**Kick-off: enclosed robot cell for syringe inspection**

The quality laboratories of a company that fills medicines want to sample syringes without an analyst standing at the bench. We will build them an enclosed robot cell, 12 a year, each to order.

**The work**
- It handles filled 1 ml long syringes to ISO 11040-4: barrel 8.15 mm, flange 1.9 mm, fixed needle under a shield.
- One load is at least 50 syringes. It is put in and taken out from the front, with tested and untested pieces kept apart.
- Each syringe gets four checks: a look at its needle end and barrel, the force to pull off the shield, the needle's run-out, and the force to move the plunger.
- Test forces go up to 100 N. Run-out is to be read to 0.05 mm.
- The liquid and the shields of a whole load must be caught inside.

**The robot**
- It carries 4.5 kg at its tool flange, which follows ISO 9409-1-31.5-4-M5, because the laboratories will fit tools of their own.
- It gets splashed and wiped down, so it needs IP65.

**The site**
- The bay is 2.0 m wide, 1.6 m deep and 2.2 m high. Doors may open beyond it.
- The floor takes 700 kg for the whole cell.
- Supply is 230 V, 16 A, with 2.5 kW available, and compressed air at 6 bar through G1/4.

**People**
- Nobody may reach anything that moves. The doors stay locked until all motion has stopped.
- After a power failure, staff must be able to open the cell from outside.
- Staff want to see the work from the front and from both sides.

Processes and suppliers are open. Please come back with a layout, the load cases and a verdict on each point above.

# The design

**How a syringe has to be held**

The checks decide the robot. A syringe lies flat in its load, stands needle up while its shield is pulled, and points needle down for run-out and plunger force. A SCARA keeps its tool vertical, so it would need further turning axes. A gantry would need slides of about 980 and 830 mm to span the loads and the tests, and a turning wrist as well. I take a six-axis arm in the middle, with links of 290 and 310 mm and 70 mm from wrist to flange.

Two trays stand in front, red for untested and blue for tested pieces. The camera is between them and three test stations stand behind the arm. The trays are drawers that pull out 480 mm through the front doors, so only a hand reaches in, about 160 mm to the flanges of the rear row. Each nest has 15 grooves in four rows, 60 places.

I check the far corner. The outer front grip point is 602 mm from axis 1, and the wrist then stands 101 mm below the shoulder: √(602² + 101²) = 610 mm, against 600 mm of reach. With the tool upright the arm therefore serves 59 places. The last one needs the tool leaned by about 5°, and I don't count it.

**Carrying 4.5 kg at full stretch**

The load gives 4.5 × 9.81 × 0.67 = 30 N m at the shoulder. I estimate the links at another 67 N m, so 97 N m against a rating of 99. The motor supports that: 2.9 N m × 50 × 0.7 = 101.5 N m. The peak of 216 N m is left for acceleration, and the brake holds 4 × 50 = 200 N m. This is the tightest number in the arm.

The other axes have more room:
- **Base:** it lifts nothing. With about 6 kg m² at full stretch, by estimate and with its own rotor, its 76 N m gives about 13 rad/s².
- **Elbow:** 4.5 × 9.81 × 0.38 = 17 N m from the load and about 14 from the forearm and wrist, of 39.
- **Forearm roll:** 3.1 N m with the wrist bent square, of 16.
- **Wrist bend:** 3.1 N m of 7.8 with the load at the flange. As far as this axis goes, its centre may lie about 100 mm further out.
- **Flange:** 3 N m, so a load's centre may sit 68 mm off the axis.

Axes 1 to 4 are cartridges: hollow strain wave reducer, frameless motor, brake and encoder, built on the bench and put into the casting from the output side. The reducer's crossed rollers carry the next link. Axis 4 is the fastest of them, 995°/s ÷ 6 × 50 = 8,300 rpm, so its reducer runs in oil and is rated to 10,000. For axes 5 and 6 two 150 W motors lie in the forearm and drive hypoid gears in the wrist's two cheeks. That keeps the wrist slim, but the gears and thrust bearings must be shimmed by hand.

**What the arm stands on**

Bolting the arm to the 12 mm aluminium deck is the simple way. A 600 mm wide strip of that deck has 600 × 12³ / 12 = 86,000 mm⁴. Two steel box beams of 100 × 50 × 8 have about 680,000 mm⁴ each, with their rounded corners, and three times the modulus, so they are about 50 times stiffer. The beams lie 380 mm apart and a milled plate hangs under them. The arm's foot drops between them to 57 mm below the deck. At 97 N m each beam takes 97 / 0.38 = 255 N and bends 0.05 mm, which lowers the flange by about 0.19 mm at full stretch. That repeats, so it is taught out.

The frame is aluminium profile. A welded steel frame would need machining after welding and separate glazing beads. Four extruded sections give all 16 posts and rails, with the slots for panes and panels already in them. At 12 cells a year they are sawn and drilled in jigs.

**Pressing and pulling at 100 N**

An air cylinder would jump when a plunger breaks free, just when the force matters. Each station has a 100 W servo and a 12 × 4 ball screw instead: 2π × 0.32 / 0.004 × 0.9 = 450 N, used at 200 N. The stroke is 120 mm. The drive hangs under the deck, and only two ground columns come up through bushes, so the arm has free access from the front. The crosshead carries the load cell under a stainless hood. The cells are 200 N for shield and plunger, and 500 N for the ram at the run-out station.

For run-out, a soft sleeve in a turning cup grips the barrel, and a laser fork reads the bare needle through windows. The cup has its own bearing and bridge, so the ram's force stays off the small gear motor. At the plunger station a fork strips the shield into a 300 ml bin, and a 190 ml pan and well catch the liquid. A load gives about 60 ml.

**Making twelve a year**

The arm's seven housings are sand cast in A356 with draft, then machined at seats and joints. Hollow curved links suit a core better than a solid block, and 12 sets do not justify a die. The shoulder and elbow covers and the frame's corner caps are printed in PA12. The stations' tables, yokes and crossheads are milled from 6061, and hoods, forks and the operator housing are laser-cut stainless. The nests and the tray runners are milled from acetal, which is kind to glass and slides dry.

I buy reducers, motors, gears, bearings, screws, load cells, camera, gripper, controller and switchgear.

**Doors, wires and hoses**

Front, right and left are clear polycarbonate, 8 mm in the three doors and 6 mm in the panes. Each door is locked at the top by a bolt and at the foot by a 500 N magnet, until the contactors are open, all axes stand still and the gripper's air is vented. Without power the magnets let go, and a key through a plugged hole in the roof frees each bolt.

With its air on, the gripper could still move its jaws 4 mm at 30 N behind an open door. A monitored valve on the left panel therefore vents that air before the doors unlock. A plain gripper would then drop its syringe, and broken glass or a bare needle could hurt whoever clears it up, so a 10 N spring keeps the jaws closed. At a friction of 0.2 it holds 2 × 10 × 0.2 = 4 N, and a syringe weighs under 0.1 N.

The cabinet's front and right panels open with a tool, onto the slides' drives. Under the rail above each sits a coded switch, which stops all drives when the panel comes away. If a slide takes 0.2 s to stop from 100 mm/s, it runs on 10 mm, while the panel has yet to be lifted out of its slot.

The arm's harness rises through the hollow joints, inside steel tubes that keep it off the spinning shafts. Axis 4 turns 270° either way, so its cables lie in a coil: 270° over 0.9 m is 300° a metre. Two air hoses and the jaw sensor's cable loop outside past the wrist.

**Order of assembly**

Plinth, posts and floor come first, then controller, backplate and switchgear, band rails, beams, arm plate and deck. The finished arm is lowered onto its dowels and bolted from below. Stations, camera and trays follow, then panes, doors, roof, operator panel and cabinet panels. For service, the front and right panels open with quarter-turn locks.

**Verdicts**

- **1 ml long syringes:** met, with 2.5 mm slots for the 1.9 mm flange and 8.6 mm for the 8.15 mm barrel.
- **50 syringes a load, kept apart:** met, 59 with the tool upright.
- **Loading from the front:** met, the trays draw out 480 mm through the doors.
- **Four checks:** met, each has its place. The camera sees the needle end with the shield still on. I have to ask whether the bare needle must be seen too, by a second visit after the fork.
- **100 N:** met at the three test fixtures. Drives give 200 N and the smallest load cell reads 200 N. The 1.5 mm flange fork sees 50 × 6.7 / 7.7 = 43 MPa, of about 205.
- **Run-out to 0.05 mm:** to be tested. The gauge reads 0.01 mm, but sleeve and bearing add their own error.
- **Liquid and shields:** met for pan, well and bin, with room for more than one load: 60 shields of at most 9.5 × 28 mm take 120 ml before gaps. The run-out station has no tray, so whether bare needles drip there is to be tested. If they do, it needs one.
- **4.5 kg:** to be tested. At full stretch the shoulder has only 2 % in hand, on estimated link masses and with the load's centre at the flange. About 45 mm further out it reaches its rating. So the links must be weighed before release, and lightened or the shoulder's drive enlarged if a laboratory's tool needs more.
- **Tool flange:** met, four M5 on a 31.5 mm circle and a 20 mm pilot.
- **IP65:** to be tested. Lip seals, gaskets and O-rings are in place, but not yet at the harness sleeve under the foot, nor in the deck's 2 mm gap round it, above the electrics. Both need seals.
- **Bay:** met, 1.77 × 1.44 × 2.00 m of 2.0 × 1.6 × 2.2, over operator panel, knobs, door handles and mains inlet.
- **700 kg:** about 600 by estimate, to be weighed.
- **Supply:** power to be tested. 2,000 VA for the arm, 24 V × 11 A = 264 W and 3 × 20 W at the slides make 2.3 kW before losses, against 2.5. Air is met, at 6 bar through G1/4.
- **Locked doors, opening without power, view from three sides:** met. The key holes are 2 m up, so some people will need a step.
- **Nobody reaches moving parts:** missed in one place. Doors and service panels are switched, and the gripper's air is vented before the doors unlock. But a key switch and a held button can free one arm brake through an open door, on purpose, and that link may then sink. The brake board is to free the brake for only 0.05 s, twice a second; that circuit isn't in the model yet. At full stretch the shoulder then gains 97 / 6 = 16 rad/s² and turns 0.02 rad, and the brake, with 200 − 97 = 103 N m to spare, needs about as much again to stop it. So the flange sinks about 0.04 × 670 = 27 mm a pulse. The pulses' length has to be tested with 4.5 kg at full stretch. The miss stays open: the buyer must be asked, or the button moved outside and made to work only with the doors shut.
- **12 a year:** the processes suit it; not costed.

Some weak spots remain. The arm's axes have no hard stops, so their limits rest on the controller. The flange reaches 670 mm, and adapter, gripper and fingers add 18 + 38 + 42 = 98 mm. The doors and side panes stand about 600 mm from axis 1, the doors' inner handle blocks 530 mm, the rear wall 731 mm, and the roof 767 mm above the shoulder, so the controller's safety board monitors the arm's position and speed, from safety-rated encoders, and stops it short of them all; the stopping distance has to be measured. The fork that strips the shields only suits those that the pull-off test has loosened: 100 N, 23 mm from its screw head, on 14 × 1.5² / 6 = 5.25 mm³ would be about 440 MPa and bend it. It must become 3 mm thick behind its slot, for 110 MPa. The feet have no levelling screws, so an uneven floor needs shims.

Besides the points left open above, two measurements hold up the release: the arm's stopping distance, which sets its monitored limits, and how far a link sinks at each brake pulse.

design.py (build123d, millimetres) builds the pieces and their assembly, and ends with product, the parts list, where each made piece names the folder of its shop programs. Part 1 of 6:

FILE: design.py
"""Enclosed robot cell for syringe inspection: profile frame, six-axis arm, three test stations, two trays, operator panel."""

import functools
import math
from bisect import bisect
from collections import namedtuple
from contextlib import contextmanager
from itertools import accumulate

from build123d import *


# ---------------------------------------------------------------- frame
WIDTH, DEPTH, HEIGHT = 1220, 1350, 2000
BAR, POST, EDGE_R = 45, 100, 30  # profile width, post depth, outer radius
FOOT_T, PLINTH_TOP, BAND_LOW, BAND_TOP, DECK, ROOF_LOW = 15, 70, 778, 878, 890, 1955
SPAN_X, SPAN_Y, SPAN_TOP = WIDTH - 2 * BAR, DEPTH - 2 * POST, DEPTH - 2 * BAR
SLOT_IN, SLOT_DEEP, PANE_T, SLOT_PLAY, END_PLAY = 8, 10, 6, 1, 1.5  # glazing slot: from the outer face, depth, pane, play across and at its floor
ROOF_T, ROOF_UP, PEG, PEG_AT, PEG_SCREW = 3, 20, 20, 22, 15  # roof sheet and its slot; the caps' pegs
LINE, POST_CORE = 30, 85  # screw line from the outer face; the post's end screws
FOOT, FOOT_SCREWS = (122, 180), [(LINE, POST_CORE), (65, LINE), (105, LINE), (LINE, 120), (LINE, 162)]
BRACKET, BRACKET_T, BRACKET_W, BRACKET_HOLE = 50, 8, 25, 32
ROOF_BRACKET, ROOF_BRACKET_T, ROOF_BRACKET_W, ROOF_BRACKET_HOLE = 40, 4, 18, 28
MULLION, MULLION_SCREW = 30, 400
REBATE_T, REBATE_H, REBATE_SCREW = 6, 16, 480  # the band's lip behind the panels
PANEL_T, PANEL_IN, LOCK_Z, LOCK_IN, BUTTON_HOLE = 2, 3, 720, 84, 22.5
FLOOR_T, FLOOR_SCREW = 5, 380
BEAM, BEAM_APART, BEAM_SCREW = (100, 50, 8), 380, 140
ARM_PLATE, ARM_PAD = (340, 480, 25), 5
DECK_SCREW = 380  # along the rails, from their middle
FAN_AT, FAN_PITCH, OUTLET_AT = (330, 250), 105, (230, 335)  # y and z
SWITCH_AT, VALVE_AT, INLET_AT = (-430, 705), (-430, 562), (255, 425)
VENT, VENT_AT, VENT_PITCH = (60, 50, 50), (-240, 576), 40  # vents the gripper before the doors unlock
PANEL_SWITCH, PANEL_SWITCH_AT, PANEL_SWITCH_IN, PANEL_SWITCH_PITCH, PANEL_TAG_DOWN = (44, 20, 44), (200, -400), 22, 30, 30  # under the front and right band rails
REAR_LAP, REAR_SCREW, MAINS_AT = 24, 480, (420, 180)
FLOOR_EARTH, DECK_EARTH, LEFT_EARTH, REAR_EARTH, LOCK_WASHER = (-480, -480), (-480, -380), (330, 600), (330, 180), {3: 0.4, 5: 0.6}
FRONT_EARTH, RIGHT_EARTH, STUD_FLANGE, STUD_FLANGE_D = (-460, 300), (-470, 260), 2, 13
DECK_HOLE, POST_HOLE, LEAD_HOLE = 16, 25, 8  # for cables
CONTROLLER, CONTROLLER_AT = (445, 365, 270), (-220, 60)
BACKPLATE, BACKPLATE_T, BACKPLATE_Y, DIN_Z, DIN_LONG = (900, 600, 50), 3, -400, 400, 860
GUSSET, GUSSET_X, GUSSET_HOLE, GUSSET_UP, GUSSET_BACK = (200, 550, 30), 340, 18, (80, 520), (70, 180)

# ---------------------------------------------------------------- doors
DOOR_T, DOOR_Z, DOOR_HALF = 8, 1422, 528
HINGE_OUT, HINGE_IN, HINGE_Z, HINGE_H, HINGE_PITCH, LEAF_SCREW = 7, 8, 474, 47, 26, 34
DOOR_GAP, FRONT_DOOR, SIDE_DOOR, DOOR_OPEN = 5, 554, 791, 110  # from the hinge's axis
HANDLE_D, HANDLE_WALL, HANDLE_IN, HANDLE_OUT = 25, 2, 34, 37
BLOCK, BLOCK_END, BLOCK_SEAT, BLOCK_SCREWS = (36, 60, 68), 524, 24, (33, 48)
Keeper = namedtuple("Keeper", "wide high t m pitch at")  # on an inner block's back; at: from the bar's end of it
ACTUATOR, ARMATURE, STRIKE = Keeper(52, 20, 4, 4, 40, 14), Keeper(36, 52, 5, 4, 22, 38), Keeper(30, 12, 2, 3, 18, 0)
CATCH, CATCH_PITCH = (58, 22, 66), 46  # the magnetic lock at each door's foot
# The stay lies in the gap over its door: its pivot from the hinge, its arm, its bracket, that bracket's screws, its pins, its buffer and the buffer's block
STAY_AT, STAY_ARM, STAY_BRACKET, STAY_SCREWS, STAY_PINS, STAY_BUFFER, STAY_BLOCK = 200, (335, 10, 3), (40, 9, 22), (26, 13), (5, 6.8), 20, 16
GUARD_PITCH, GUARD_W, LEFT_GUARDS, LIGHT_Z = 22, 36, (-20, 40), (1020, 1830)
GUARD_BACK, PANE_BACK, PLUG_IN, PLUG_DOWN, PLUG_DEEP, PLUG_OUT = 55, 30, 14, 12, 9, 46  # the switches' backs, behind the top rail; their M12 plugs
BOLT_D, BOLT_OUT, BOLT_WAY = 10, 14, 16  # the actuator's bolt, which the guard switch locks
RELEASE_IN, RELEASE_HOLE = 30, 14  # each guard switch's auxiliary release, behind the top rail, and the hole over it in the roof
PANE_CLAMP = (30, HINGE_H, 7)  # on the left rear post, level with the hinges

# ---------------------------------------------------------------- operator panel
DESK, DESK_T, DESK_AT = (476, 464, 90), 2, (875, -648, 1462)
SCREEN, SCREEN_AT, STOP_AT, RESET_AT = (450, 274), (0, 47), (-77, -169), (2, -169)
TUBE_D, TUBE_WALL, TUBE_R, TUBE_Z, TUBE_Y, TUBE_REACH, TUBE_BACK = 32, 2.5, 75, 1116, 62, 95, 2
TUBE_FLANGE, TUBE_SCREWS = (64, 110, 8), (44, 84)
COLLAR_D, COLLAR_H, COLLAR_PCD, COLLAR_SEAT = 68, 35, 52, 20
TOWER_X, GRIP_X, GRIP_PITCH, LID_SCREW = 165, 92, 122, 150
DOUBLER = (460, 78, 12)

# ---------------------------------------------------------------- trays and camera
TRAY, TRAY_AT, TRAY_LIFT = (338, 560, 15), (345, -235), 16
TRAY_OUT, TRAY_PLAY, TRAY_POCKET, TRAY_POCKETS = 480, 0.2, (220, 155, 12), (-175, 0, 175)
TRAY_RAIL, RAIL_AHEAD, RAIL_SCREWS = (15, 685, 15), 58, (-320, -150, 150, 320)
RAIL_REBATE, STOP_GROOVE = (4, 8), (8, 10)  # wide and high: for the runner's tongue, and for the stop screw
RUNNER, RUNNER_SCREW = (36, 550), 262
NEST, NEST_GROOVES, NEST_DEEP = (330, 550, 30), ((15, 21, 0), (16, 33, 11)), 14  # count, pitch and floor, across and along
FLANGE_T, FLANGE_SLOT, FLANGE_TEETH = 1.9, (2.5, 13, 4.8), (-6, -2, 2, 6)  # ISO 11040-4; the slot's width, depth and mouth, and the teeth that have one
GRIP_BELOW = NEST_GROOVES[1][1] / 2 - FLANGE_T / 2  # from a syringe's flange to the middle of the fingers, in the nest and at every station
CAMERA_AT, CAMERA_TILT, STAND_T, STAND_FEET, STAND_PINS, STAND_PIN_DEEP = (57, -505, 55), 30, 15, (-30, 40), (-42, 54), 8
CAMERA_SCREWS, LAMP_SCREWS = [(15, 14), (55, 14)], [(-90, 35), (-90, 70)]
LENS_OUT = 18  # it leaves the gripper room before the backlight

# ---------------------------------------------------------------- test stations
Station = namedtuple("Station", "x half hood_z hood_h cell raised")  # raised: over the slide's lower stop, at which the probe still clears its fixture
STATIONS = (Station(-390, 115, 367, 165, (42, 20), 35), Station(176, 86, 276, 100, (86, 28), 15), Station(410, 86, 216, 100, (42, 36), 35))
STATION_Y, STROKE, LEAD = 410, 120, 4
TABLE_T, TABLE_HALF, COLUMN_D, COLUMN_WALL, BUSH_D, BUSH_LOW = 14, 64, 25, 4, 28, -6
COLUMN_GROUND = COLUMN_D - 0.03  # f7, for the pressed bushes
YOKE_H, YOKE_HALF, YOKE_SEAT, NUT_FLANGE, NUT_PCD = 36, 18, 24, 10, 32
GEAR_TOP, GEAR_H, CAP_T, CAP_PITCH = BUSH_LOW - STROKE - YOKE_H - NUT_FLANGE, 70, 4, 24
LOCKNUT_Z = -CAP_T - 14  # under the pair of bearings
HANGER_Y, HANGER_T, HANGER_X, HANGER_SCREWS = 24, 12, (-30, 62), (-15, 47)
GUIDE_X, GUIDE_H, GUIDE_SCREWS, GEAR_SCREWS = 44, 16, (-22, -62, -142, -182), [(-19, -17), (19, -17)]
HEAD_T, HEAD_SEAT, HOOD_DEEP, HOOD_T, HOOD_SCREW, FOLD_PLAY = 20, 14, 110, 1.5, 35, 0.3
SEAT_SCREW, SEAT_TOP, SEAT_SHOULDER, BRIDGE, BRIDGE_BACK, KNOBS = 24, 94, 72, (200, 80, 8), 8, [(-52, 56), (-20, 56)]
FORK_AT, FORK_T, FORK_SLOT, FORK_SCREWS = (60, -36), 1.5, 5, 20  # strips the needle shield
# The catch tray: its left, dividing and right walls, front, back and the height of its bin; its tongue's width, end and rim, which the needle passes over
CATCH_TRAY, CATCH_TONGUE, CATCH_WALL, CATCH_FLOOR = (-80, 28, 108, -135, -26, 34), (33, 8.5, 10), 2.5, 2
BARREL_SLOT, SLOT_MOUTH = 8.6, 12.6  # for 1 ml long syringes, ISO 11040-4
HOLDER, HOLDER_FOOT, HOLDER_ROOM, HOLDER_SCREW = (30, 24, 58), (62, 8), 14, 11  # holds a flange down, with the plunger rod in its room
SHIELD_ROOM, PROBE_CORNER, PROBE_LIP, PROBE_NUT = (9.5, 28), 2.1, 1.5, 3.2  # in the needle probe's tip
SPINDLE_BRIDGE, SPINDLE_ROOM, SPINDLE_FEET, SPINDLE_PCD, SPINDLE_CUP, CUP_SCREW = (88, 44, 62), (60, 45), 37, 28, (26, 56), 5
CHUCK, CHUCK_FLOOR, CUP_WINDOW, BEAM_Z, ENTRY_SLOT = (8, 12, 16), 2, 11, 25, 42  # the spindle's soft sleeve; the windows and height of the gauge's beam; the fingers' way in
GAUGE, GAUGE_GAP, GAUGE_SCREWS, RAM_HOLE = (62, -10, 30, 34), 34, [(-24, 12), (24, 12)], 52
COUPLING_SCREWS, SPINDLE_LEADS, CELL_LEAD = (-33, -54), [(-50, 28), (-66, 28)], (52, -20)
AMPLIFIER, AMPLIFIER_AT, SPACER_H = (56, 36), (0, 28), 6

# ---------------------------------------------------------------- arm
ARM_AT = (0, -70, BAND_TOP - BEAM[1] + ARM_PAD)
SHOULDER_Z, UPPER_ARM, FOREARM, SIDE_STEP, FLANGE = 375, 290, 310, 20, 70
POSE = {"base": 22, "shoulder": -19, "elbow": 78, "forearm roll": 0, "wrist bend": 35, "flange": 0}
RANGE = {"base": (-180, 180), "shoulder": (-127.5, 127.5), "elbow": (-142.5, 142.5), "forearm roll": (-270, 270), "wrist bend": (-121, 132), "flange": (-270, 270)}

# Joint cartridges. Reducer: flange's diameter and thickness, its bolt circle, count and thread; body's diameter and depth; heights of output and input;
# bore; output's diameter and circle; input's diameter, circle and thread. Motor: stator, stack, air gap, rotor's bore. Rotor shaft: bearing, tail, bore.
# Then the housing's diameter, the brake's with its circle, the seal's two, the cable tube's, and that of the motor leads' way
Drive = namedtuple("Drive", "size od ft pcd n m body depth outz low bore outd opcd ind ipcd im stator stack gap rotor ring tail hollow can brake bpcd hub seal tube way")
LARGE = Drive(32, 147, 11, 132, 12, 5, 115, 32.5, 25, 39.5, 36, 97, 72, 54, 45, 4, 100, 18, 75, 62, (60, 78, 10), 58, 53, 122, 104, 92, 130, 152, 32, 5)
MEDIUM = Drive(25, 115, 9, 102, 12, 4, 90, 27.5, 21, 33.5, 29, 76, 57, 42, 35.5, 3, 85, 13, 63, 51, (50, 65, 7), 48, 42, 94, 88, 78, 100, 120, 25, 5)
SMALL = Drive(17, 82, 7, 73, 8, 3, 62, 27, 20, 33.5, 19, 50, 38, 32, 25, 3, 60, 14, 44, 36, (35, 47, 7), 33.5, 31, 66, 65, 58, 68, 88, 18, 4)
RATIO, CAN_FLANGE, SEAT_WALL, SEAM, SEAM_GAP, HUB_FLOOR, PILOT, SEAL_W, WINDING, BRAKE_H, ENCODER_H = 50, 6, 14, 7, 1.5, 10, 2.5, 7, 5, 17, 8
SLEEVE_WALL, SOCKET_H, SOCKET_W, STATOR_SEAT, TAIL_FLAT, WEAR_SLEEVE = 1, 8, 14, 1, 0.3, 0.28
STEADY_T, STEADY_PLAY = 5, 0.15  # the bush at the far end of axis 4's cable tube
SEAM_1, SEAM_2, SEAM_3, SEAM_4 = 157, 102, 76, 106  # where each fixed link ends, along its joint

BASE_R, BASE_H, BASE_NECK, BASE_WALL, FOOT_PCD, LID_D, LID_PCD, LID_T = 118, 147, 96, 18, 200, 170, 150, 3
SOCKET_D, SOCKET_NECK, PLATE_EARTH, FOOT_PIN, FOOT_PIN_DEEP = 50, 16, (-50, 35), 104, 11
HARNESS_ROOM, HARNESS_WALL, HARNESS_CLAMP, HARNESS_D = 105, 5, 55, 28  # the sleeve under the foot; the clamp's height over the plate, and its bore
SELECTOR_D, SELECTOR_TURN, SELECTOR_Z, SELECTOR_SEAT, SELECTOR_WALL, SELECTOR_RECESS = 16, 45, 80, 101, 6, 32  # in the base's side, toward the side door
BRAKE_BOARD, BRAKE_BOARD_AT = (80, 34), (0, -46)
SUPPLY_PLUG, LINES_PLUG, COIL_PLUG, BUTTON_PLUG, SELECTOR_PLUG = (-27, -12), (-16, -12.3), (4, -12.3), (25, -12.3), (36, -6)  # pin 1 of each
COLUMN_R, DOME_H, BARREL_R, SHELL, COLUMN_SHELL = 97, 88, 84, 7, 20
CAP_TILT, CAP_Z, CAP_SCREWS, PLUG_AT = 50, 15, [(0, -133), (-75, 26), (75, 26)], (39, -44, 53)
ARM_R, ARM_JOIN, ARM_OUT, ARM_WALL, ELBOW_BARREL = (98, 67), 168, 214, 6, 65
ARM_SCREWS = [(x, side * y) for x, y in ((68, 78), (208, 63)) for side in (1, -1)]
GASKET_T, FOAM_T, COVER_WALL = 1, 1.5, 4  # the gap under a cover, and the closed-cell EPDM that it squeezes by a third
# Rows: x, y0, y1, z0, z1, fullness, widest line. The elbow's z points to its cover, the others' z up.
ELBOW_ROWS = [(-140, -20, 81, -43, 49, 2.6, 0), (-100, -33, 86, -47, 60, 2.8, 0), (-68, -56, 90, -50, 71, 3, 0), (-15, -68, 92, -50, 76, 3.2, 0),
              (40, -63, 89, -50, 73, 3.2, 0), (68, -60, 85, -49, 67, 3, 0), (97, -58, 80, -48, 61, 2.8, 0)]
ELBOW_ENDS = dict(start=(28, "dome"), end=(22, "flat"))
ELBOW_WALL, ELBOW_JOIN, NOSE_R, BULGE = 6, 55, 54, (-178, 38, 37)  # the bulge: its end, height, radius
ELBOW_WINDOW, ELBOW_SCREWS, VALVE_SEAT = (-74, 46, -37, 58, 32), [(-14, 68), (-86, 14), (8, -45), (66, 30)], (-56, 14, -30)
TEST_PORT, TEST_SPOT = (-98, -22, 36), 11  # a sealed screw, for the leak test, on its spot face
# Slack for axis 4, in the elbow's tail: the coil's rear end, its centre, radius, pitch and angle; the clip that its cables start from, and their ties behind the wrist motors' faces
COIL_AT, COIL_R, COIL_PITCH, COIL_ANGLE, CLIP_AT, CLIP_LOOP, CLIP_BORE, WRIST_CABLE, MOTOR_TIE = (-114, 31, 6), 28, 11, 1170, 28, (11, 7), 11, 5, 48
FOREARM_END, FOREARM_WALL = 228, 4.5
FOREARM_ROWS = [(SEAM_4 + SEAM_GAP, -54, 54, -54, 54, 2, 0), (132, -57, 57, -53, 53, 2.6, 0), (175, -58, 58, -50, 50, 3.3, 0), (FOREARM_END, -58, 58, -47, 47, 3.5, 0)]
PORTS, SENSOR_PORT, PORT_Z = [(140, -9), (162, 9)], (140, 9), 56
WRIST_BACK = FOREARM_END - FOREARM
WRIST_ROWS = [(WRIST_BACK, -58, 58, -47, 47, 3.5, 0), (-48, -56, 56, -46, 46, 3.5, 0), (-8, -46, 46, -42, 42, 3.5, 0)]
WRIST_R, WRIST_HALF, FORK, FORK_ROOT, WRIST_OUT = 46, 49, 22, 33, 60
WRIST_SCREWS, WRIST_PINS = [(y, z) for y in (-11, 11) for z in (-35, 35)], [(0, -36), (0, 36)]
PINION, MOTOR_D, MOTOR_EAR, GEAR_ROOM, GEAR_FLOOR, CHEEK_PCD = (33, -14), 36, (8, 20), 50, 31.5, 68
# Along a pinion, from its motor's face: thrust bearing, collar, seal, the seal's shoulder, needle bearing and its shoulder
THRUST_AT, COLLAR_Z, SEAL_AT, SEAL_END, NEEDLE_AT, NEEDLE_END, SHIM = 6, 18, 22, 28, 47.5, 57.5, 0.5
Hypoid = namedtuple("Hypoid", "teeth lead")  # the ring's teeth, and the lead of the pinion's single thread
BEND_SET, TWIST_SET = Hypoid(50, 1.87), Hypoid(30, 3.28)
PINION_R, HYPOID_FACE, RUN_OUT, FLANKS = 4.9, (11, 17.5), 3, (33, 10)  # the face: from the ring's axis, along the pinion; the more sloping flank meets the teeth's hollow side
BACKLASH, NIP = 0.004, 0.02  # of each lapped mesh, before its shim takes it up; of the pinions' thrust bearings
MITRE_TEETH, MITRE_MODULE, MITRE_FACE = 16, 1.5, 5.5
O_RING, O_GROOVE, FILL_AT, FILL_SEAT, GALLERY = (54, 1.5), (2, 1.15), (-54, 20), 51, 37  # the filler plug's x and z, and its seat
KNUCKLE, NOSE, NOSE_STEP, NOSE_BORE, NOSE_SEAT, SHAFT_D, CHEEK_BEARINGS, PIN_Y = (20, 22), 61, 13, 32, 24, 12, (25.5, 47), 13
GEAR_BORE, GEAR_PIN, MITRE_PIN, MITRE_FLAT, NOSE_SEAL = 12.04, 34.5, 18.5, 5, 5
FLANGE_D, FLANGE_PCD, FLANGE_PILOT = 40, 31.5, 20  # ISO 9409-1-31.5-4-M5
ADAPTER_T, GRIPPER, GRIPPER_SCREW, JAW_STROKE, JAW_GRIP, BARREL_D, FINGER_SCREWS, FINGER_SLIT = 18, (42, 30, 38), 10, 4, 3.4, 8.15, (3.5, 10), (12, 4)
GRIPPER_PILOT, GRIPPER_PIN = 10, (-15, 0)

# ---------------------------------------------------------------- screws and fits
PITCH = {3: 0.5, 4: 0.7, 5: 0.8, 6: 1, 8: 1.25, 12: 1.75}
CLEAR = {3: 3.4, 4: 4.5, 5: 5.5, 6: 6.6, 8: 9, 12: 13.5}
HEAD = {3: 5.5, 4: 7, 5: 8.5, 6: 10, 8: 13, 12: 18}
SINK = {3: 6.5, 4: 8, 5: 10, 6: 11, 8: 15}
SLIP, GLUE, LEAD_IN, GRIND = 0.05, 0.03, 0.5, 0.07
PIN_SLOT, PIN_PLAY = 3, 0.02  # of a dowel's slot, along and across


# ---------------------------------------------------------------- features
CUT, KEEP, MIDDLE = Mode.SUBTRACT, Mode.INTERSECT, ((0, 0),)
X, Y, Z = Vector(1, 0, 0), Vector(0, 1, 0), Vector(0, 0, 1)
FRONT, SIDE = Plane.XZ, Plane.YZ  # (x, z) seen from -y; (y, z) seen from +x
UNDER, BACK, LEFT = Plane((0, 0, 0), X, -Z), Plane((0, 0, 0), X, Y), Plane((0, 0, 0), Y, -X)  # (x, -y), (x, -z), (y, -z)
sin, cos, tan = (lambda a: math.sin(math.radians(a))), (lambda a: math.cos(math.radians(a))), (lambda a: math.tan(math.radians(a)))


def circle(pcd, count, start=0):
    return [(pcd / 2 * cos(start + 360 * k / count), pcd / 2 * sin(start + 360 * k / count)) for k in range(count)]


def grid(dx, dy, x=0, y=0):
    return [(x + i * dx / 2, y + j * dy / 2) for i in ((-1, 1) if dx else (0,)) for j in ((-1, 1) if dy else (0,))]


def flipped(spots):
    return [(x, -y) for x, y in spots]


def rectangle(x0, x1, y0, y1, r=0):
    return [(x0, y0, r), (x1, y0, r), (x1, y1, r), (x0, y1, r)]


def outline(corners):
    """A flat face through corners (x, y) or (x, y, radius)."""
    points, runs = [Vector(*c[:2]) for c in corners], []
    for k, (corner, p) in enumerate(zip(corners, points)):
        r = corner[2] if len(corner) > 2 else 0
        a, b = (points[k - 1] - p).normalized(), (points[(k + 1) % len(points)] - p).normalized()
        half = a.get_angle(b) / 2
        runs.append([p + a * (r / tan(half)), p + (a + b).normalized() * (r / sin(half) - r), p + b * (r / tan(half))] if r else [p])
    edges = [Edge.make_three_point_arc(*run) for run in runs if len(run) > 1]
    edges += [Edge.make_line(a[-1], b[0]) for a, b in zip(runs, runs[1:] + runs[:1]) if (a[-1] - b[0]).length > 1e-6]
    return Face(Wire.combine(edges)[0])


def prism(corners, z0, z1, on=Plane.XY, mode=Mode.ADD):
    extrude(on.offset(z0) * outline(corners), z1 - z0, dir=on.z_dir, mode=mode)


def block(x0, x1, y0, y1, z0, z1, r=0, on=Plane.XY, mode=Mode.ADD):
    prism(rectangle(x0, x1, y0, y1, r), z0, z1, on, mode)


def plate(wide, long, z0, z1, r=0, on=Plane.XY, mode=Mode.ADD):
    block(-wide / 2, wide / 2, -long / 2, long / 2, z0, z1, r, on, mode)


def turned(corners, spots=MIDDLE, on=Plane.XY, mode=Mode.ADD):
    """Revolves a profile of (radius, z) or (radius, z, corner radius) about z, at each spot."""
    solid = Solid.revolve(FRONT * outline(corners), 360, Axis.Z)
    add([solid.moved(on.location * Pos(*spot)) for spot in spots], mode=mode)


def rod(d, z0, z1, spots=MIDDLE, on=Plane.XY, mode=Mode.ADD):
    with Locations(*[on.location * Pos(x, y, (z0 + z1) / 2) for x, y in spots]):
        Cylinder(d / 2, abs(z1 - z0), mode=mode)


def bore(d, z0, z1, spots=MIDDLE, on=Plane.XY):
    rod(d, z0, z1, spots, on, CUT)


def tube(inner, outer, z0, z1, on=Plane.XY):
    turned(rectangle(inner / 2, outer / 2, z0, z1), on=on)


def seat(d, top, deep, spots=MIDDLE, on=Plane.XY):
    """A fitting bore, down from top, with its lead-in."""
    turned([(0, top), (d / 2 + LEAD_IN, top), (d / 2, top - LEAD_IN), (d / 2, top - deep), (0, top - deep)], spots, on, CUT)


def pin_slot(d, spots, on):
    """At the second of two dowels, pointing to the first: it clocks the piece, and takes up the error in their distance."""
    (x0, y0), (x1, y1) = spots
    with BuildSketch(on) as sketch:
        with Locations((x1, y1)):
            SlotOverall(d + PIN_SLOT, d + PIN_PLAY, rotation=math.degrees(math.atan2(y1 - y0, x1 - x0)))
    return sketch.sketch.face()


def pin_seats(d, deep, spots, on):
    seat(d, 0, deep, spots[:1], on)
    extrude(pin_slot(d, spots, on), deep, dir=-on.z_dir, mode=CUT)


def tapped(m, top, deep, spots=MIDDLE, on=Plane.XY):
    """A blind thread, down from top, and the tap drill's hole beyond it."""
    core, end = (m - PITCH[m]) / 2, top - deep - 2 * PITCH[m]
    turned([(0, top), (m / 2, top), (m / 2, top - deep), (core, top - deep), (core, end), (0, end - core / tan(59))], spots, on, CUT)


def sunk(m, top, deep, spots=MIDDLE, on=Plane.XY):
    """A clearance hole, countersunk for ISO 10642."""
    r, head = CLEAR[m] / 2, 1.12 * m
    turned([(0, top), (head, top), (r, top - head + r), (r, top - deep), (0, top - deep)], spots, on, CUT)


def counterbored(m, top, floor, low, spots=MIDDLE, on=Plane.XY):
    turned([(0, top), (SINK[m] / 2, top), (SINK[m] / 2, floor), (CLEAR[m] / 2, floor), (CLEAR[m] / 2, low), (0, low)], spots, on, CUT)


def flange(t, reach, high, half, on, wider=0):
    """A sheet's flange, bent up at inner radius t, with its outer face at reach along the plane's x; half: of its length."""
    a = reach - 2 * t
    prism([(a, 0), (reach, 0, 2 * t), (reach, high), (reach - t, high), (reach - t, t, t), (a, t)], -half, half, on)
    if wider:
        block(reach - t, reach, 2 * t, high, -half - wider, half + wider, on=on)


def pan(wide, long, high, t):
    """Three sides folded from one sheet, open toward +z and -y; its corners close to 0.2."""
    plate(wide - 4 * t, long - 4 * t, 0, t)
    for turn, reach, half, wider in ((0, wide, long, t - 0.2), (180, wide, long, t - 0.2), (90, long, wide, 2 * t - 0.3)):
        flange(t, reach / 2, high, half / 2 - 2 * t, Plane(Rot(0, 0, turn) * FRONT.location), wider)


# ---------------------------------------------------------------- lofted bodies
def section(x, y0, y1, z0, z1, n, mid, slope, side):
    """The outline across X at x: y0 to y1 wide at height mid, z0 to z1 high. n: 2 an ellipse, 3 full, 6 nearly square; (above, below) if they differ. Both halves lean in from mid by slope, the draft."""
    y, half, edges = (y0 + y1) / 2, (y1 - y0) / 2, []
    for high, power in zip((z1 - mid, z0 - mid), n if isinstance(n, tuple) else (n, n)):
        if abs(high) < 1e-6:
            edges.append(Edge.make_line((x, y1, mid), (x, y0, mid)))
            continue
        lean = min(slope * abs(high), 0.6 * half)
        turns = [k * math.pi / 400 for k in range(401)]
        rise = [abs(math.sin(t)) ** (2 / power) if 0 < k < 400 else 0 for k, t in enumerate(turns)]
        fine = [Vector(x, y + (half - lean * r) * math.copysign(abs(math.cos(t)) ** (2 / power), math.cos(t)), mid + high * r) for t, r in zip(turns, rise)]
        run = [0, *accumulate((b - a).length for a, b in zip(fine, fine[1:]))]
        spots = [(bisect(run, s := run[-1] * k / 12) - 1, s) for k in range(1, 12)]
        points = [fine[0], *(fine[i] + (fine[i + 1] - fine[i]) * ((s - run[i]) / (run[i + 1] - run[i])) for i, s in spots), fine[-1]]
        ways = [Vector(0, -lean, way * high).normalized() * (run[-1] / 12) for way in (1, -1)]
        edges.append(Edge.make_spline(points, ways, parameters=list(range(13)), scale=False))
    return Wire([edges[side < 0], Edge.make_line((x, y0, mid), (x, y1, mid))] if side else edges)


def rounded(s, depth, how):
    """Rows that close the end s over depth: a "dome", a barrel about "y" or "z" (which narrows at its tip, for draft), or "flat" with an edge of that radius."""
    x, y0, y1, z0, z1, n, mid = s
    y, out = (y0 + y1) / 2, []
    for f in (0.12, 0.2, 0.3, 0.4, 0.5, 0.6, 0.7, 0.8, 0.87, 0.93, 0.97, 0.99, 1):
        fy, fz = {"dome": (f, f), "y": (1, f), "z": (f, 1 - (1 - f) ** 4 * 1.3), "flat": (1, 1)}[how]
        edge = abs(depth) * (1 - f) * (how == "flat")
        out.append((x + depth * (1 - math.sqrt(1 - f * f)), y + (y0 - y) * fy + edge, y + (y1 - y) * fy - edge, mid + (z0 - mid) * fz + edge, mid + (z1 - mid) * fz - edge, n, mid))
    return out


def even(rows):
    """Rows at even steps, on curves that pass through the given ones and never overshoot them: a loft through uneven sections bulges."""
    flat = [(*r[:5], *(r[5] if isinstance(r[5], tuple) else (r[5], r[5])), r[6]) for r in rows]
    steps = [math.hypot(b[0] - a[0], max(abs(v - u) for u, v in zip(a[1:5], b[1:5]))) for a, b in zip(flat, flat[1:])]
    rates = [[(v - u) / h for u, v in zip(a, b)] for a, b, h in zip(flat, flat[1:], steps)]
    slopes = [rates[0], *([2 * p * q / (p + q) if p * q > 0 else 0 for p, q in zip(a, b)] for a, b in zip(rates, rates[1:])), rates[-1]]
    out, count = [], min(max(round(sum(steps) / 15), 20), 40)
    for i in range(count):
        s, k = i * sum(steps) / (count - 1), 0
        while k < len(steps) - 1 and s > steps[k]:
            s, k = s - steps[k], k + 1
        t, h = s / steps[k], steps[k]
        r = [(1 + 2 * t) * (1 - t) ** 2 * a + t * (1 - t) ** 2 * h * p + t * t * (3 - 2 * t) * b + t * t * (t - 1) * h * q for a, b, p, q in zip(flat[k], flat[k + 1], slopes[k], slopes[k + 1])]
        out.append((*r[:5], (r[5], r[6]), r[7]))
    return out


def laid(rows, wall, start, end, past):
    rows = [(*r[:5], r[5] if len(r) > 5 else 2.5, r[6] if len(r) > 6 else (r[3] + r[4]) / 2) for r in rows]
    if wall:
        slope = lambda k, i: (rows[min(k + 1, len(rows) - 1)][i] - rows[max(k - 1, 0)][i]) / (rows[min(k + 1, len(rows) - 1)][0] - rows[max(k - 1, 0)][0])
        rows = [(r[0], *(r[i] + wall * math.hypot(1, slope(k, i)) * (1 if i % 2 else -1) for i in range(1, 5)), *r[5:]) for k, r in enumerate(rows)]
    for way, how in ((1, start), (-1, end)):
        first, rest = (rows[0], rows[1:]) if way > 0 else (rows[-1], rows[-2::-1])
        first = (first[0] + way * (wall if how else -past * bool(wall)), *first[1:])
        rows = ((rounded(first, way * max(how[0] - wall, 1), how[1]) if how else [first]) + rest)[::way]
    return even(rows)


def body(rows, wall=0.0, start=None, end=None, side=0, past=1.0, draft=1.5, at=Plane.XY):
    """A smooth solid along X through rows (x, y0, y1, z0, z1, n, mid); n and mid may be left off; mid = z0 (a flat bottom) is for solid bodies with square or dome ends only.
    start, end: (depth, "dome", "y", "z" or "flat") closes that end inside the first or last x, round or with an edge radius, and the next row lies further in than depth; None cuts it square and leaves it open.
    With wall: the room inside, which runs past an open end. side: 1 or -1 gives only what lies above or below mid; a room then reaches 1 past it, so that a half shell is the one less the other. at: where X, Y and Z lie."""
    rows = [(*r[:6], r[6] - side * bool(wall)) for r in laid(rows, wall, start, end, past)]
    near = [(rows[max(k - 1, 0)], rows[min(k + 1, len(rows) - 1)]) for k in range(len(rows))]
    steep = [min(math.hypot(1, max(abs(b[1] - a[1]), abs(b[2] - a[2])) / (b[0] - a[0])), 4) for a, b in near]
    return Solid.make_loft([at * section(*r, math.tan(math.radians(draft)) * s, side) for r, s in zip(rows, steep)])


# ---------------------------------------------------------------- joint cartridges; z = 0 is the reducer's seat, the output looks up
Levels = namedtuple("Levels", "seam stack_top stack_low wall back tail")


def levels(j):
    top = -j.low - 2
    wall = top - j.stack - WINDING - 2
    back = wall - j.ring[2] - 2
    return Levels(j.outz + SEAM, top, top - j.stack, wall, back, back - BRAKE_H - ENCODER_H)


def drive_plane(j, seam, origin, z, x=X):
    """The cartridge's frame, for a fixed link that ends at seam along z."""
    return Plane(Vector(origin) + z * (seam - levels(j).seam), x, z)


def cartridge_seat(j, on):
    """In the fixed link: seal seat, recess, pilot bore and bolt circle."""
    top = levels(j).seam
    seat(j.seal, top, SEAL_W + 0.5, on=on)
    bore(j.od + 2, -CAN_FLANGE, top, on=on)
    seat(j.can, -CAN_FLANGE, SEAT_WALL + 4, on=on)
    bore(j.m, -CAN_FLANGE - SEAT_WALL - 4, 0, circle(j.pcd, j.n), on)


def hub_pocket(j):
    return j.opcd + HEAD[j.m] + 6


def hub_earth(j):
    return [(0, -round((j.tube + j.opcd - HEAD[j.m]) / 4, 1))]


def lead_way(j):
    """The motor's leads leave along the axis, inside the housing's pilot diameter, at this radius."""
    return j.stator / 2 - STATOR_SEAT - 0.2 - j.way / 2


def grommet_bore(j):
    return j.tube - 2 * SLEEVE_WALL - (2 if j is SMALL else 3)


def output_hub(j, on):
    """On the moving link: the seal's land, a pilot on the reducer's output, the bolt circle, the earth screw and the cable tube's seat."""
    low, r = j.outz - PILOT, j.hub / 2
    turned([(0, low), (r - 1, low), (r, low + 1), (r, j.outz + HUB_FLOOR), (0, j.outz + HUB_FLOOR)], on=on)
    seat(j.outd + SLIP, -low, PILOT, on=Plane(on.origin, on.x_dir, -on.z_dir))
    bore(hub_pocket(j), j.outz + HUB_FLOOR, j.outz + HUB_FLOOR + 14, on=on)
    bore(CLEAR[j.m], low, j.outz + HUB_FLOOR, circle(j.opcd, j.n), on)
    bore(3, low, j.outz + HUB_FLOOR, hub_earth(j), on)
    bore(j.tube + 0.1, low, j.outz + HUB_FLOOR, on=on)


def make_motor_housing(j):
    z, r, d, c = levels(j), j.can / 2 - SLIP / 2, (j.ring[1] + GLUE) / 2, LEAD_IN
    with BuildPart() as part:
        turned([(j.body / 2 + c, 0), (j.od / 2, 0), (j.od / 2, -CAN_FLANGE), (r, -CAN_FLANGE), (r, z.back + c), (r - c, z.back), (d - 2, z.back), (d - 2, z.back + 2),
                (d, z.back + 2), (d, z.wall - c), (d + c, z.wall), (j.stator / 2 - STATOR_SEAT, z.wall), (j.stator / 2 - STATOR_SEAT, z.stack_low), (j.stator / 2 + SLIP / 2, z.stack_low),
                (j.stator / 2 + SLIP / 2, -j.depth - 2), (j.body / 2 + SLIP / 2, -j.depth - 1), (j.body / 2 + SLIP / 2, -c)])
        bore(CLEAR[j.m], -CAN_FLANGE, 0, circle(j.pcd, j.n))
        tapped(3, -z.back, 6, circle(j.bpcd, 3), UNDER)  # brake and encoder
        bore(j.way, z.back, z.wall, [(0, lead_way(j))])
    return part.part


def rotor_land(j):
    """The bearing's seat, ground to m5: diameter, from, to."""
    return j.ring[0] + 0.016, levels(j).back + 1, levels(j).wall


def tail_flat(j):
    """Keys the brake's hub and the encoder's ring: from the axis, and its length."""
    return (j.tail - GLUE) / 2 - TAIL_FLAT, rotor_land(j)[1] - levels(j).tail


def make_rotor_shaft(j, stock=0):
    z, top, c = levels(j), 3 - j.low, 0.3
    r, b, t, h = j.rotor / 2 - 0.015, rotor_land(j)[0] / 2 + stock, (j.tail - GLUE) / 2, j.hollow / 2
    with BuildPart() as part:
        turned([(j.ind / 2 + c, top), (r + 2, top), (r + 2, z.stack_top), (r, z.stack_top), (r, z.wall), (b, z.wall), (b, z.back + 1), (t, z.back + 1), (t, z.tail + c), (t - c, z.tail),
                (h, z.tail), (h, -j.low - 4), (j.bore / 2, -j.low - 4), (j.bore / 2, -j.low), (j.ind / 2 + 0.015, -j.low), (j.ind / 2 + 0.015, top - c)])
        bore(CLEAR[j.im], -j.low - 4, -j.low, circle(j.ipcd, 6))
        block(tail_flat(j)[0], t + 1, -8, 8, z.tail, z.tail + tail_flat(j)[1], mode=CUT)
    return part.part


def steady(j):
    return STEADY_T * (j is SMALL)


def tube_end(j):
    return levels(j).tail - 1 - steady(j)


def make_cable_tube(j):
    with BuildPart() as part:
        tube(j.tube - 2 * SLEEVE_WALL, j.tube, tube_end(j), j.outz + HUB_FLOOR)
    return part.part


def make_tube_steady(j=SMALL):
    """Lies on the encoder's back, under its screws, and keeps the cable tube clear of the spinning shaft."""
    r, relief = (j.tube + STEADY_PLAY) / 2, j.tail / 2 + 5
    with BuildPart() as part:
        turned([(r, -STEADY_T), (j.brake / 2, -STEADY_T), (j.brake / 2, 0), (relief, 0), (relief, -1), (r + LEAD_IN, -1), (r, -1 - LEAD_IN)])
        block(-SOCKET_W / 2 - 3, SOCKET_W / 2 + 3, relief + 1, j.brake, -STEADY_T, 0, 3, mode=CUT)  # for the encoder's socket
        bore(CLEAR[3], -STEADY_T, 0, circle(j.bpcd, 3))
    return part.part


# ---------------------------------------------------------------- base; z = 0 is the mounting face
BASE_DRIVE = drive_plane(LARGE, SEAM_1, (0, 0, 0), Z)
FOOT_BOLTS, FOOT_PINS = circle(FOOT_PCD, 4, 45), grid(2 * FOOT_PIN, 0)
LID_HOLE, LID_SEAT = LID_PCD - 14, LID_T + 0.5
SELECTOR_PLANE = Plane(Rot(0, 0, SELECTOR_TURN) * Pos(SELECTOR_SEAT, 0, SELECTOR_Z) * SIDE.location)


@functools.cache
def base_bodies():
    """The casting's outside, and the room in it."""
    low, r = BASE_DRIVE.origin.Z - CAN_FLANGE - SEAT_WALL, BASE_R - BASE_WALL
    with BuildPart() as outside:
        turned([(0, 0), (BASE_R, 0), (BASE_R - 3, BASE_H - 3, 14), (BASE_NECK + 0.5, BASE_H), (BASE_NECK, SEAM_1), (0, SEAM_1)])
    with BuildPart() as room:
        turned([(0, 14), (r, 14, 5), (r - 4, low, 10), (0, low)])
        turned([(0, 0), (15, 0), (14, 34, 5), (0, 34)], FOOT_BOLTS, mode=CUT)
        turned([(0, -SELECTOR_WALL), (16, -SELECTOR_WALL), (18, 8), (0, 8)], on=SELECTOR_PLANE, mode=CUT)
    return outside.part, room.part


def make_base():
    outside, room = base_bodies()
    with BuildPart() as part:
        add(outside)
        add(room, mode=CUT)
        bore(LID_HOLE, 0, 15)
        bore(LID_D + 1, 0, LID_SEAT)
        bore(SELECTOR_RECESS, 0, BASE_R - SELECTOR_SEAT, on=SELECTOR_PLANE)
        bore(SELECTOR_D + 0.3, -SELECTOR_WALL - 1, 0, on=SELECTOR_PLANE)
        cartridge_seat(LARGE, BASE_DRIVE)
        tapped(12, 0, 24, FOOT_BOLTS, UNDER)
        pin_seats(8, FOOT_PIN_DEEP, FOOT_PINS, UNDER)
        bore(5, 0, 15, circle(LID_PCD, 4))
    return part.part


def board_holes(size, centre=(0, 0)):
    return grid(size[0] - 8, size[1] - 8, *centre)


def make_connector_plate():
    with BuildPart() as part:
        rod(LID_D, 0, LID_T)
        bore(SOCKET_D + 0.5, 0, LID_T)
        bore(CLEAR[5], 0, LID_T, circle(LID_PCD, 4))
        bore(3, 0, LID_T, board_holes(BRAKE_BOARD, BRAKE_BOARD_AT) + [PLATE_EARTH])
    return part.part


def make_harness_sleeve():
    """Clamped between the base and the connector plate; in it the harness is gathered from the socket's contacts."""
    with BuildPart() as part:
        tube(LID_D - 2 * HARNESS_WALL, LID_D, LID_SEAT - HARNESS_ROOM, LID_SEAT)
    return part.part


def make_board(size):
    with BuildPart() as part:
        plate(*size, 0, 1.6)
        bore(3.2, 0, 1.6, board_holes(size))
    return part.part


# ---------------------------------------------------------------- shoulder; the origin is where axes 1 and 2 meet
SHOULDER_LOW = SEAM_1 + SEAM_GAP - SHOULDER_Z
SHOULDER_HUB, SHOULDER_DRIVE = BASE_DRIVE.offset(-SHOULDER_Z), drive_plane(LARGE, SEAM_2, (0, 0, 0), Y)
CAP_PLANE = Plane((0, 0, CAP_Z), X, (0, -sin(CAP_TILT), cos(CAP_TILT)))


def domed_column(r, high, low):
    with BuildPart() as part:
        with BuildSketch(Plane((0, 0, 0), Y, X)):
            with BuildLine():
                Spline([(r * cos(a), high * sin(a)) for a in range(0, 91, 15)], tangents=((0, 1), (-1, 0)))
                Polyline((r, 0), (r, low), (0, low), (0, high))
            make_face()
        revolve(axis=Axis.Z)
    return part.part


@functools.cache
def shoulder_bodies(low=SHOULDER_LOW, end=SEAM_2):
    wall, r, floor = SHOULDER_DRIVE.origin.Y - CAN_FLANGE - SEAT_WALL, COLUMN_R - COLUMN_SHELL, SHOULDER_LOW + 10
    with BuildPart() as outside:
        add(domed_column(COLUMN_R, DOME_H, low))
        rod(2 * BARREL_R, 0, end, on=BACK)
    with BuildPart() as room:
        add(domed_column(COLUMN_R - SHELL, DOME_H - SHELL, -60))
        turned([(0, floor), (r, floor, 5), (r, -100, 40), (COLUMN_R - SHELL, -60), (0, -60)])
        turned([(0, wall), (BARREL_R - 1, wall, 4), (BARREL_R - 1, SEAM_2), (0, SEAM_2)], on=BACK, mode=CUT)
        turned([(0, 20), (11, 20), (11, -18, 5), (0, -18)], CAP_SCREWS[1:], CAP_PLANE, CUT)
        turned([(0, -50), (19, -50), (19, -118, 12), (0, -118)], [(0, 10 - COLUMN_R)], mode=CUT)
    return outside.part, room.part


def make_shoulder():
    outside, room = shoulder_bodies()
    with BuildPart() as part:
        add(outside)
        add(room, mode=CUT)
        split(bisect_by=CAP_PLANE, keep=Keep.BOTTOM)
        output_hub(LARGE, SHOULDER_HUB)
        cartridge_seat(LARGE, SHOULDER_DRIVE)
        tapped(4, 0, 9, CAP_SCREWS, CAP_PLANE)
    return part.part


@functools.cache
def make_shoulder_cover():
    (x, y, z), face = PLUG_AT, CAP_PLANE.offset(GASKET_T)
    with BuildPart() as room:
        add(domed_column(COLUMN_R - COVER_WALL - 1, DOME_H - COVER_WALL - 1, SHOULDER_LOW))
        rod(20, -5, 60, CAP_SCREWS, face, CUT)
        rod(44, z - COVER_WALL, DOME_H, [(x, y)], mode=CUT)
    with BuildPart() as part:
        add(shoulder_bodies()[0])
        add(room.part, mode=CUT)
        split(bisect_by=face, keep=Keep.TOP)
        rod(7.5, -GASKET_T, 0, CAP_SCREWS, face)  # they limit the gasket's squeeze
        counterbored(4, 70, 5, -GASKET_T, CAP_SCREWS, face)
        bore(37, z, DOME_H, [(x, y)])
        bore(16.2, z - COVER_WALL - 1, z, [(x, y)])  # brake release button
        bore(23, z - COVER_WALL - 12, z - COVER_WALL, [(x, y)])
    return part.part


def gasket_under(cover, plane, screws):
    """Foam with the outline of the cover's rim, which lies on plane."""
    rim = max(cover.faces().filter_by(lambda f: f.geom_type == GeomType.PLANE and abs(plane.to_local_coords(f.center()).Z) < 0.01), key=lambda f: f.area)
    with BuildPart() as part:
        extrude(plane.to_local_coords(rim), FOAM_T, dir=Z)
        bore(8.2, 0, FOAM_T, screws)
    return part.part


def make_shoulder_gasket():
    return gasket_under(make_shoulder_cover(), CAP_PLANE.offset(GASKET_T), CAP_SCREWS)


# ---------------------------------------------------------------- upper arm; x from axis 2 to axis 3, z along axis 2 from axis 1
ARM_LOW = SEAM_2 + SEAM_GAP
ARM_HUB, ARM_DRIVE = drive_plane(LARGE, SEAM_2, (0, 0, 0), Z), drive_plane(MEDIUM, -SEAM_3, (UPPER_ARM, 0, 0), -Z)


def arm_outline(inset):
    """The two joint circles and their tangents."""
    r0, r1 = ARM_R[0] - inset, ARM_R[1] - inset
    s = (r0 - r1) / UPPER_ARM
    c = math.sqrt(1 - s * s)
    a, b, d, e = (r0 * s, r0 * c), (r0 * s, -r0 * c), (UPPER_ARM + r1 * s, -r1 * c), (UPPER_ARM + r1 * s, r1 * c)
    return Face(Wire([Edge.make_three_point_arc(a, (-r0, 0), b), Edge.make_line(b, d), Edge.make_three_point_arc(d, (UPPER_ARM + r1, 0), e), Edge.make_line(e, a)]))


def arm_pad(inset, rim, far, radius, stock=0, draft=1.5):
    """The outline drawn from the rim to the far face with draft, and rounded there; stock: on the rim, as cast."""
    inset, rim = inset - stock * tan(draft), rim - math.copysign(stock, far - rim)
    with BuildPart() as part:
        extrude(Pos(0, 0, rim) * arm_outline(inset), abs(far - rim), dir=Z * math.copysign(1, far - rim), taper=draft)
        if radius:
            fillet(part.faces().sort_by(Axis.Z)[-(far > rim)].edges(), radius)
    return part.part


def screw_bosses(rim, far):
    """Cut from a room: they grow from the side walls, and narrow toward the rim."""
    for x, y in ARM_SCREWS:
        plan = rectangle(x - 10, x + 10, *sorted((y - math.copysign(10, y), y + math.copysign(30, y))), 9.9)
        extrude(Pos(0, 0, rim) * outline(plan), abs(far - rim), dir=Z * math.copysign(1, far - rim), taper=-1.5, mode=CUT)


@functools.cache
def upper_arm_bodies(stock=0):
    floor, wall = ARM_LOW + 8, ARM_DRIVE.origin.Z + CAN_FLANGE + SEAT_WALL
    with BuildPart() as outside:
        add(arm_pad(0, ARM_JOIN, ARM_LOW, 12, stock))
        turned([(0, SEAM_3), (ELBOW_BARREL - 1, SEAM_3), (ELBOW_BARREL, ARM_LOW + 14), (0, ARM_LOW + 14)], [(UPPER_ARM, 0)])
    with BuildPart() as room:
        add(arm_pad(ARM_WALL, ARM_JOIN, floor, 6, stock))
        turned([(0, ARM_LOW), (ELBOW_BARREL, ARM_LOW), (ELBOW_BARREL - 1, wall), (0, wall)], [(UPPER_ARM, 0)], mode=CUT)
        screw_bosses(ARM_JOIN + stock, ARM_LOW)
        for x in (110, 175):  # ribs
            prism([(x - 3.5, ARM_LOW), (x + 3.5, ARM_LOW), (x + 2.5, floor + 24), (x - 2.5, floor + 24)], -100, 100, FRONT, CUT)
    return outside.part, room.part


def make_upper_arm():
    outside, room = upper_arm_bodies()
    with BuildPart() as part:
        add(outside)
        add(room, mode=CUT)
        output_hub(LARGE, ARM_HUB)
        cartridge_seat(MEDIUM, ARM_DRIVE)
        counterbored(5, 1 - ARM_LOW, 20 - ARM_JOIN, -ARM_JOIN, ARM_SCREWS, UNDER)
    return part.part


@functools.cache
def arm_cover_bodies(stock=0):
    rim = ARM_JOIN + GASKET_T
    with BuildPart() as room:
        add(arm_pad(5, rim, ARM_OUT - 5, 29, stock))
        screw_bosses(rim - stock, rim + 17)
    return arm_pad(0, rim, ARM_OUT, 34, stock), room.part


@functools.cache
def make_upper_arm_cover():
    outside, room = arm_cover_bodies()
    with BuildPart() as part:
        add(outside)
        add(room, mode=CUT)
        tapped(5, -ARM_JOIN - GASKET_T, 11, ARM_SCREWS, UNDER)
    return part.part


def make_upper_arm_gasket():
    with BuildPart() as part:
        extrude(arm_outline(0), FOAM_T, dir=Z)
        extrude(arm_outline(ARM_WALL), FOAM_T, dir=Z, mode=CUT)
        rod(20, 0, FOAM_T, ARM_SCREWS)
        bore(10.6, 0, FOAM_T, ARM_SCREWS)  # for the washers that limit its squeeze
    return part.part


# ---------------------------------------------------------------- elbow; x along axis 4, z along axis 3 toward the cover
ELBOW_HUB, ELBOW_DRIVE = drive_plane(MEDIUM, SIDE_STEP - SEAM_3, (0, 0, 0), Z), drive_plane(SMALL, SEAM_4, (0, 0, 0), X, Y)
ELBOW_LOW = SIDE_STEP - SEAM_3 + SEAM_GAP
VALVE_SCREWS, CLIP_SCREW = grid(0, 32, *VALVE_SEAT[:2]), (VALVE_SEAT[0], VALVE_SEAT[1] + CLIP_AT)


@functools.cache
def elbow_skin(wall=0):
    return body(ELBOW_ROWS, wall, **ELBOW_ENDS)

@functools.cache
def elbow_bodies(stock=0):
    (end, y, r), w, (vx, vy, vz), front = BULGE, ELBOW_WALL, VALVE_SEAT, ELBOW_ROWS[-1][0] - 1
    with BuildPart() as outside:
        add(elbow_skin())
        split(bisect_by=Plane.XY.offset(ELBOW_JOIN + stock), keep=Keep.BOTTOM)
        prism([(front, 0), (front - 2, 70), (SEAM_4, 70), (SEAM_4, -70), (front - 2, -70)], -100, 100, FRONT, CUT)  # draft on the flat end
        turned([(0, end), (r - 2, end + 2, 22), (r, -100), (0, -100)], [(y, 0)], SIDE)
        turned([(0, 45), (NOSE_R - 7, 45), (NOSE_R, 85), (NOSE_R, SEAM_4), (0, SEAM_4)], on=SIDE)
        turned([(0, ELBOW_LOW), (ELBOW_BARREL - 2, ELBOW_LOW), (ELBOW_BARREL - 1, -12), (0, -12)])
    with BuildPart() as room:
        add(elbow_skin(w))
        block(-200, ELBOW_DRIVE.origin.X - CAN_FLANGE - SEAT_WALL, -100, 120, -100, ELBOW_JOIN - 8, mode=KEEP)
        turned([(0, end + w), (r - 2 - w, end + 2 + w, 22 - w), (r - w, -100), (0, -100)], [(y, 0)], SIDE)
        block(*ELBOW_WINDOW[:4], ELBOW_JOIN - 22, ELBOW_JOIN + stock, ELBOW_WINDOW[4])
        block(vx - 9, vx + 9, vy - 24, vy + CLIP_AT + 18, -60, vz, 6, mode=CUT)
        turned([(0, TEST_PORT[2] - 8), (7, TEST_PORT[2] - 8, 3), (8, ELBOW_JOIN), (0, ELBOW_JOIN)], [TEST_PORT[:2]], mode=CUT)
        turned([(0, ELBOW_JOIN - 15), (6, ELBOW_JOIN - 15, 3), (7, ELBOW_JOIN - 7), (0, ELBOW_JOIN - 7)], ELBOW_SCREWS[:3], mode=CUT)  # they keep the cover's threads blind
    return outside.part, room.part


def make_elbow():
    outside, room = elbow_bodies()
    with BuildPart() as part:
        add(outside)
        add(room, mode=CUT)
        output_hub(MEDIUM, ELBOW_HUB)
        cartridge_seat(SMALL, ELBOW_DRIVE)
        tapped(4, ELBOW_JOIN, 8, ELBOW_SCREWS)
        tapped(3, VALVE_SEAT[2], 6, VALVE_SCREWS + [CLIP_SCREW])
        bore(TEST_SPOT, TEST_PORT[2], ELBOW_JOIN, [TEST_PORT[:2]])
        bore(4, TEST_PORT[2] - 14, TEST_PORT[2], [TEST_PORT[:2]])
    return part.part


@functools.cache
def make_elbow_cover():
    rim = ELBOW_JOIN + GASKET_T
    with BuildPart() as room:
        block(*ELBOW_WINDOW[:4], rim - 1, rim + 40, ELBOW_WINDOW[4])
        add(elbow_skin(COVER_WALL), mode=KEEP)
    with BuildPart() as part:
        add(elbow_skin())
        split(bisect_by=Plane.XY.offset(rim), keep=Keep.TOP)
        add(room.part, mode=CUT)
        rod(7.5, ELBOW_JOIN, rim, ELBOW_SCREWS)  # they limit the gasket's squeeze
        counterbored(4, rim + 40, rim + 3, ELBOW_JOIN, ELBOW_SCREWS)
    return part.part


def make_elbow_gasket():
    return gasket_under(make_elbow_cover(), Plane.XY.offset(ELBOW_JOIN + GASKET_T), ELBOW_SCREWS)


# ---------------------------------------------------------------- forearm; x along axis 4 from axis 3, y along axis 5
@functools.cache
def forearm_bodies():
    with BuildPart() as outside:
        add(body(FOREARM_ROWS))
        extrude(Pos(sum(x for x, _ in PORTS) / 2, 0, PORT_Z) * outline(rectangle(-21, 21, -18, 18, 8)), 12, dir=-Z, taper=-5)
    with BuildPart() as room:
        add(body(FOREARM_ROWS, FOREARM_WALL))
        split(bisect_by=SIDE.offset(FOREARM_ROWS[0][0] + 7), keep=Keep.TOP)
        for side in (1, -1):  # pads for the wrist's screws
            block(-17.5, 17.5, side * 28, side * 60, FOREARM_END - 22, FOREARM_END + 2, 5, SIDE, CUT)
    return outside.part, room.part


def make_forearm():
    outside, room = forearm_bodies()
    with BuildPart() as part:
        add(outside)
        add(room, mode=CUT)
        output_hub(SMALL, ELBOW_DRIVE)
        tapped(5, FOREARM_END, 13, WRIST_SCREWS, SIDE)
        bore(4, FOREARM_END - 10, FOREARM_END, WRIST_PINS, SIDE)
        bore(5, PORT_Z - 14, PORT_Z, PORTS + [SENSOR_PORT])
    return part.part


# ---------------------------------------------------------------- wrist; the origin is where axes 4, 5 and 6 meet
PINIONS = [PINION, (-PINION[0], -PINION[1])]
MOTOR_EARS = [MOTOR_EAR, (-MOTOR_EAR[0], -MOTOR_EAR[1])]
GALLERIES = [(GALLERY, FILL_AT[1]), (-GALLERY, -FILL_AT[1])]
CHEEKS = [BACK, FRONT]  # axis 5's gears lie in the first, axis 6's in the second


@functools.cache
def wrist_body():
    root = FORK_ROOT + 60 * tan(RANGE["wrist bend"][1] - 90)
    with BuildPart() as gap:
        prism([(-FORK, 0), (-FORK - 1.5, -60), (FORK + 1.5, -60), (FORK, 0), (FORK + 1.5, 60), (-FORK - 1.5, 60)], -root, 60, SIDE)
        prism([(-FORK_ROOT, 0, 8), (-root, -60), (60, -60), (60, 60), (-root, 60)], -40, 40, FRONT, KEEP)
    with BuildPart() as part:
        add(body(WRIST_ROWS))
        rod(2 * WRIST_R, -WRIST_HALF, WRIST_HALF, on=FRONT)
        add(gap.part, mode=CUT)
    return part.part


def make_wrist_housing():
    back, pinions = -WRIST_BACK, flipped(PINIONS)
    with BuildPart() as part:
        add(wrist_body())
        for cheek in CHEEKS:
            bore(2 * WRIST_R + 1, WRIST_HALF, WRIST_OUT, on=cheek)
            seat(GEAR_ROOM, WRIST_HALF, WRIST_HALF - GEAR_FLOOR, on=cheek)
            seat(24 + GLUE, GEAR_FLOOR, GEAR_FLOOR, on=cheek)
            turned(rectangle(O_RING[0] / 2, O_RING[0] / 2 + O_GROOVE[0], WRIST_HALF - O_GROOVE[1], WRIST_HALF), on=cheek, mode=CUT)
            tapped(3, WRIST_HALF, 6, circle(CHEEK_PCD, 3), cheek)
            bore(15, FILL_SEAT, WRIST_OUT, flipped([FILL_AT]), cheek)
            bore(8, FILL_SEAT - 10, FILL_SEAT, flipped([FILL_AT]), cheek)
            bore(8 - PITCH[8], GALLERY, FILL_SEAT, flipped([FILL_AT]), cheek)
        seat(28 + GLUE, back, COLLAR_Z + SHIM, pinions, LEFT)
        seat(22, back - COLLAR_Z - SHIM, SEAL_END - COLLAR_Z - SHIM, pinions, LEFT)
        seat(14, back - SEAL_END, NEEDLE_END - SEAL_END, pinions, LEFT)
        bore(11, HYPOID_FACE[0] - 1.5, back - NEEDLE_END, pinions, LEFT)
        bore(6, 14, back, flipped(GALLERIES), LEFT)
        tapped(3, back, 7, flipped([(y + a, z + b) for y, z in PINIONS for a, b in MOTOR_EARS]), LEFT)
        bore(4, WRIST_BACK, WRIST_BACK + 6, WRIST_PINS, SIDE)
        counterbored(5, -40, WRIST_BACK + 8, WRIST_BACK, WRIST_SCREWS, SIDE)
    return part.part


def make_wrist_cover():
    low, r, b = CHEEK_BEARINGS[1], WRIST_R - 1, (24 + GLUE) / 2
    with BuildPart() as part:
        turned([(b + LEAD_IN, low), (GEAR_ROOM / 2 - 0.5, low), (GEAR_ROOM / 2 - SLIP / 2, low + 0.5), (GEAR_ROOM / 2 - SLIP / 2, WRIST_HALF), (r, WRIST_HALF), (r, WRIST_HALF + 7, 5),
                (20, WRIST_OUT, 60), (0, WRIST_OUT), (0, low + 7.5), (10, low + 7.5), (10, low + 6 + SHIM), (b, low + 6 + SHIM), (b, low + LEAD_IN)])
        counterbored(3, WRIST_OUT, WRIST_HALF + 5, WRIST_HALF, circle(CHEEK_PCD, 3))
    return part.part


# Ground, the bearings' to m5: diameter, from, to
SHAFT_LANDS = [(SHAFT_D + 0.01, 8, KNUCKLE[0]), (SHAFT_D + 0.01, CHEEK_BEARINGS[0], CHEEK_BEARINGS[1] + 6), (16, KNUCKLE[0], CHEEK_BEARINGS[0] - LEAD_IN)]
FLANGE_LANDS = [(SHAFT_D + 0.01, 8, NOSE_SEAT + 0.2), (20.012, NOSE_SEAT + 0.2, NOSE - NOSE_SEAL), (22, NOSE - NOSE_SEAL, NOSE + 1)]
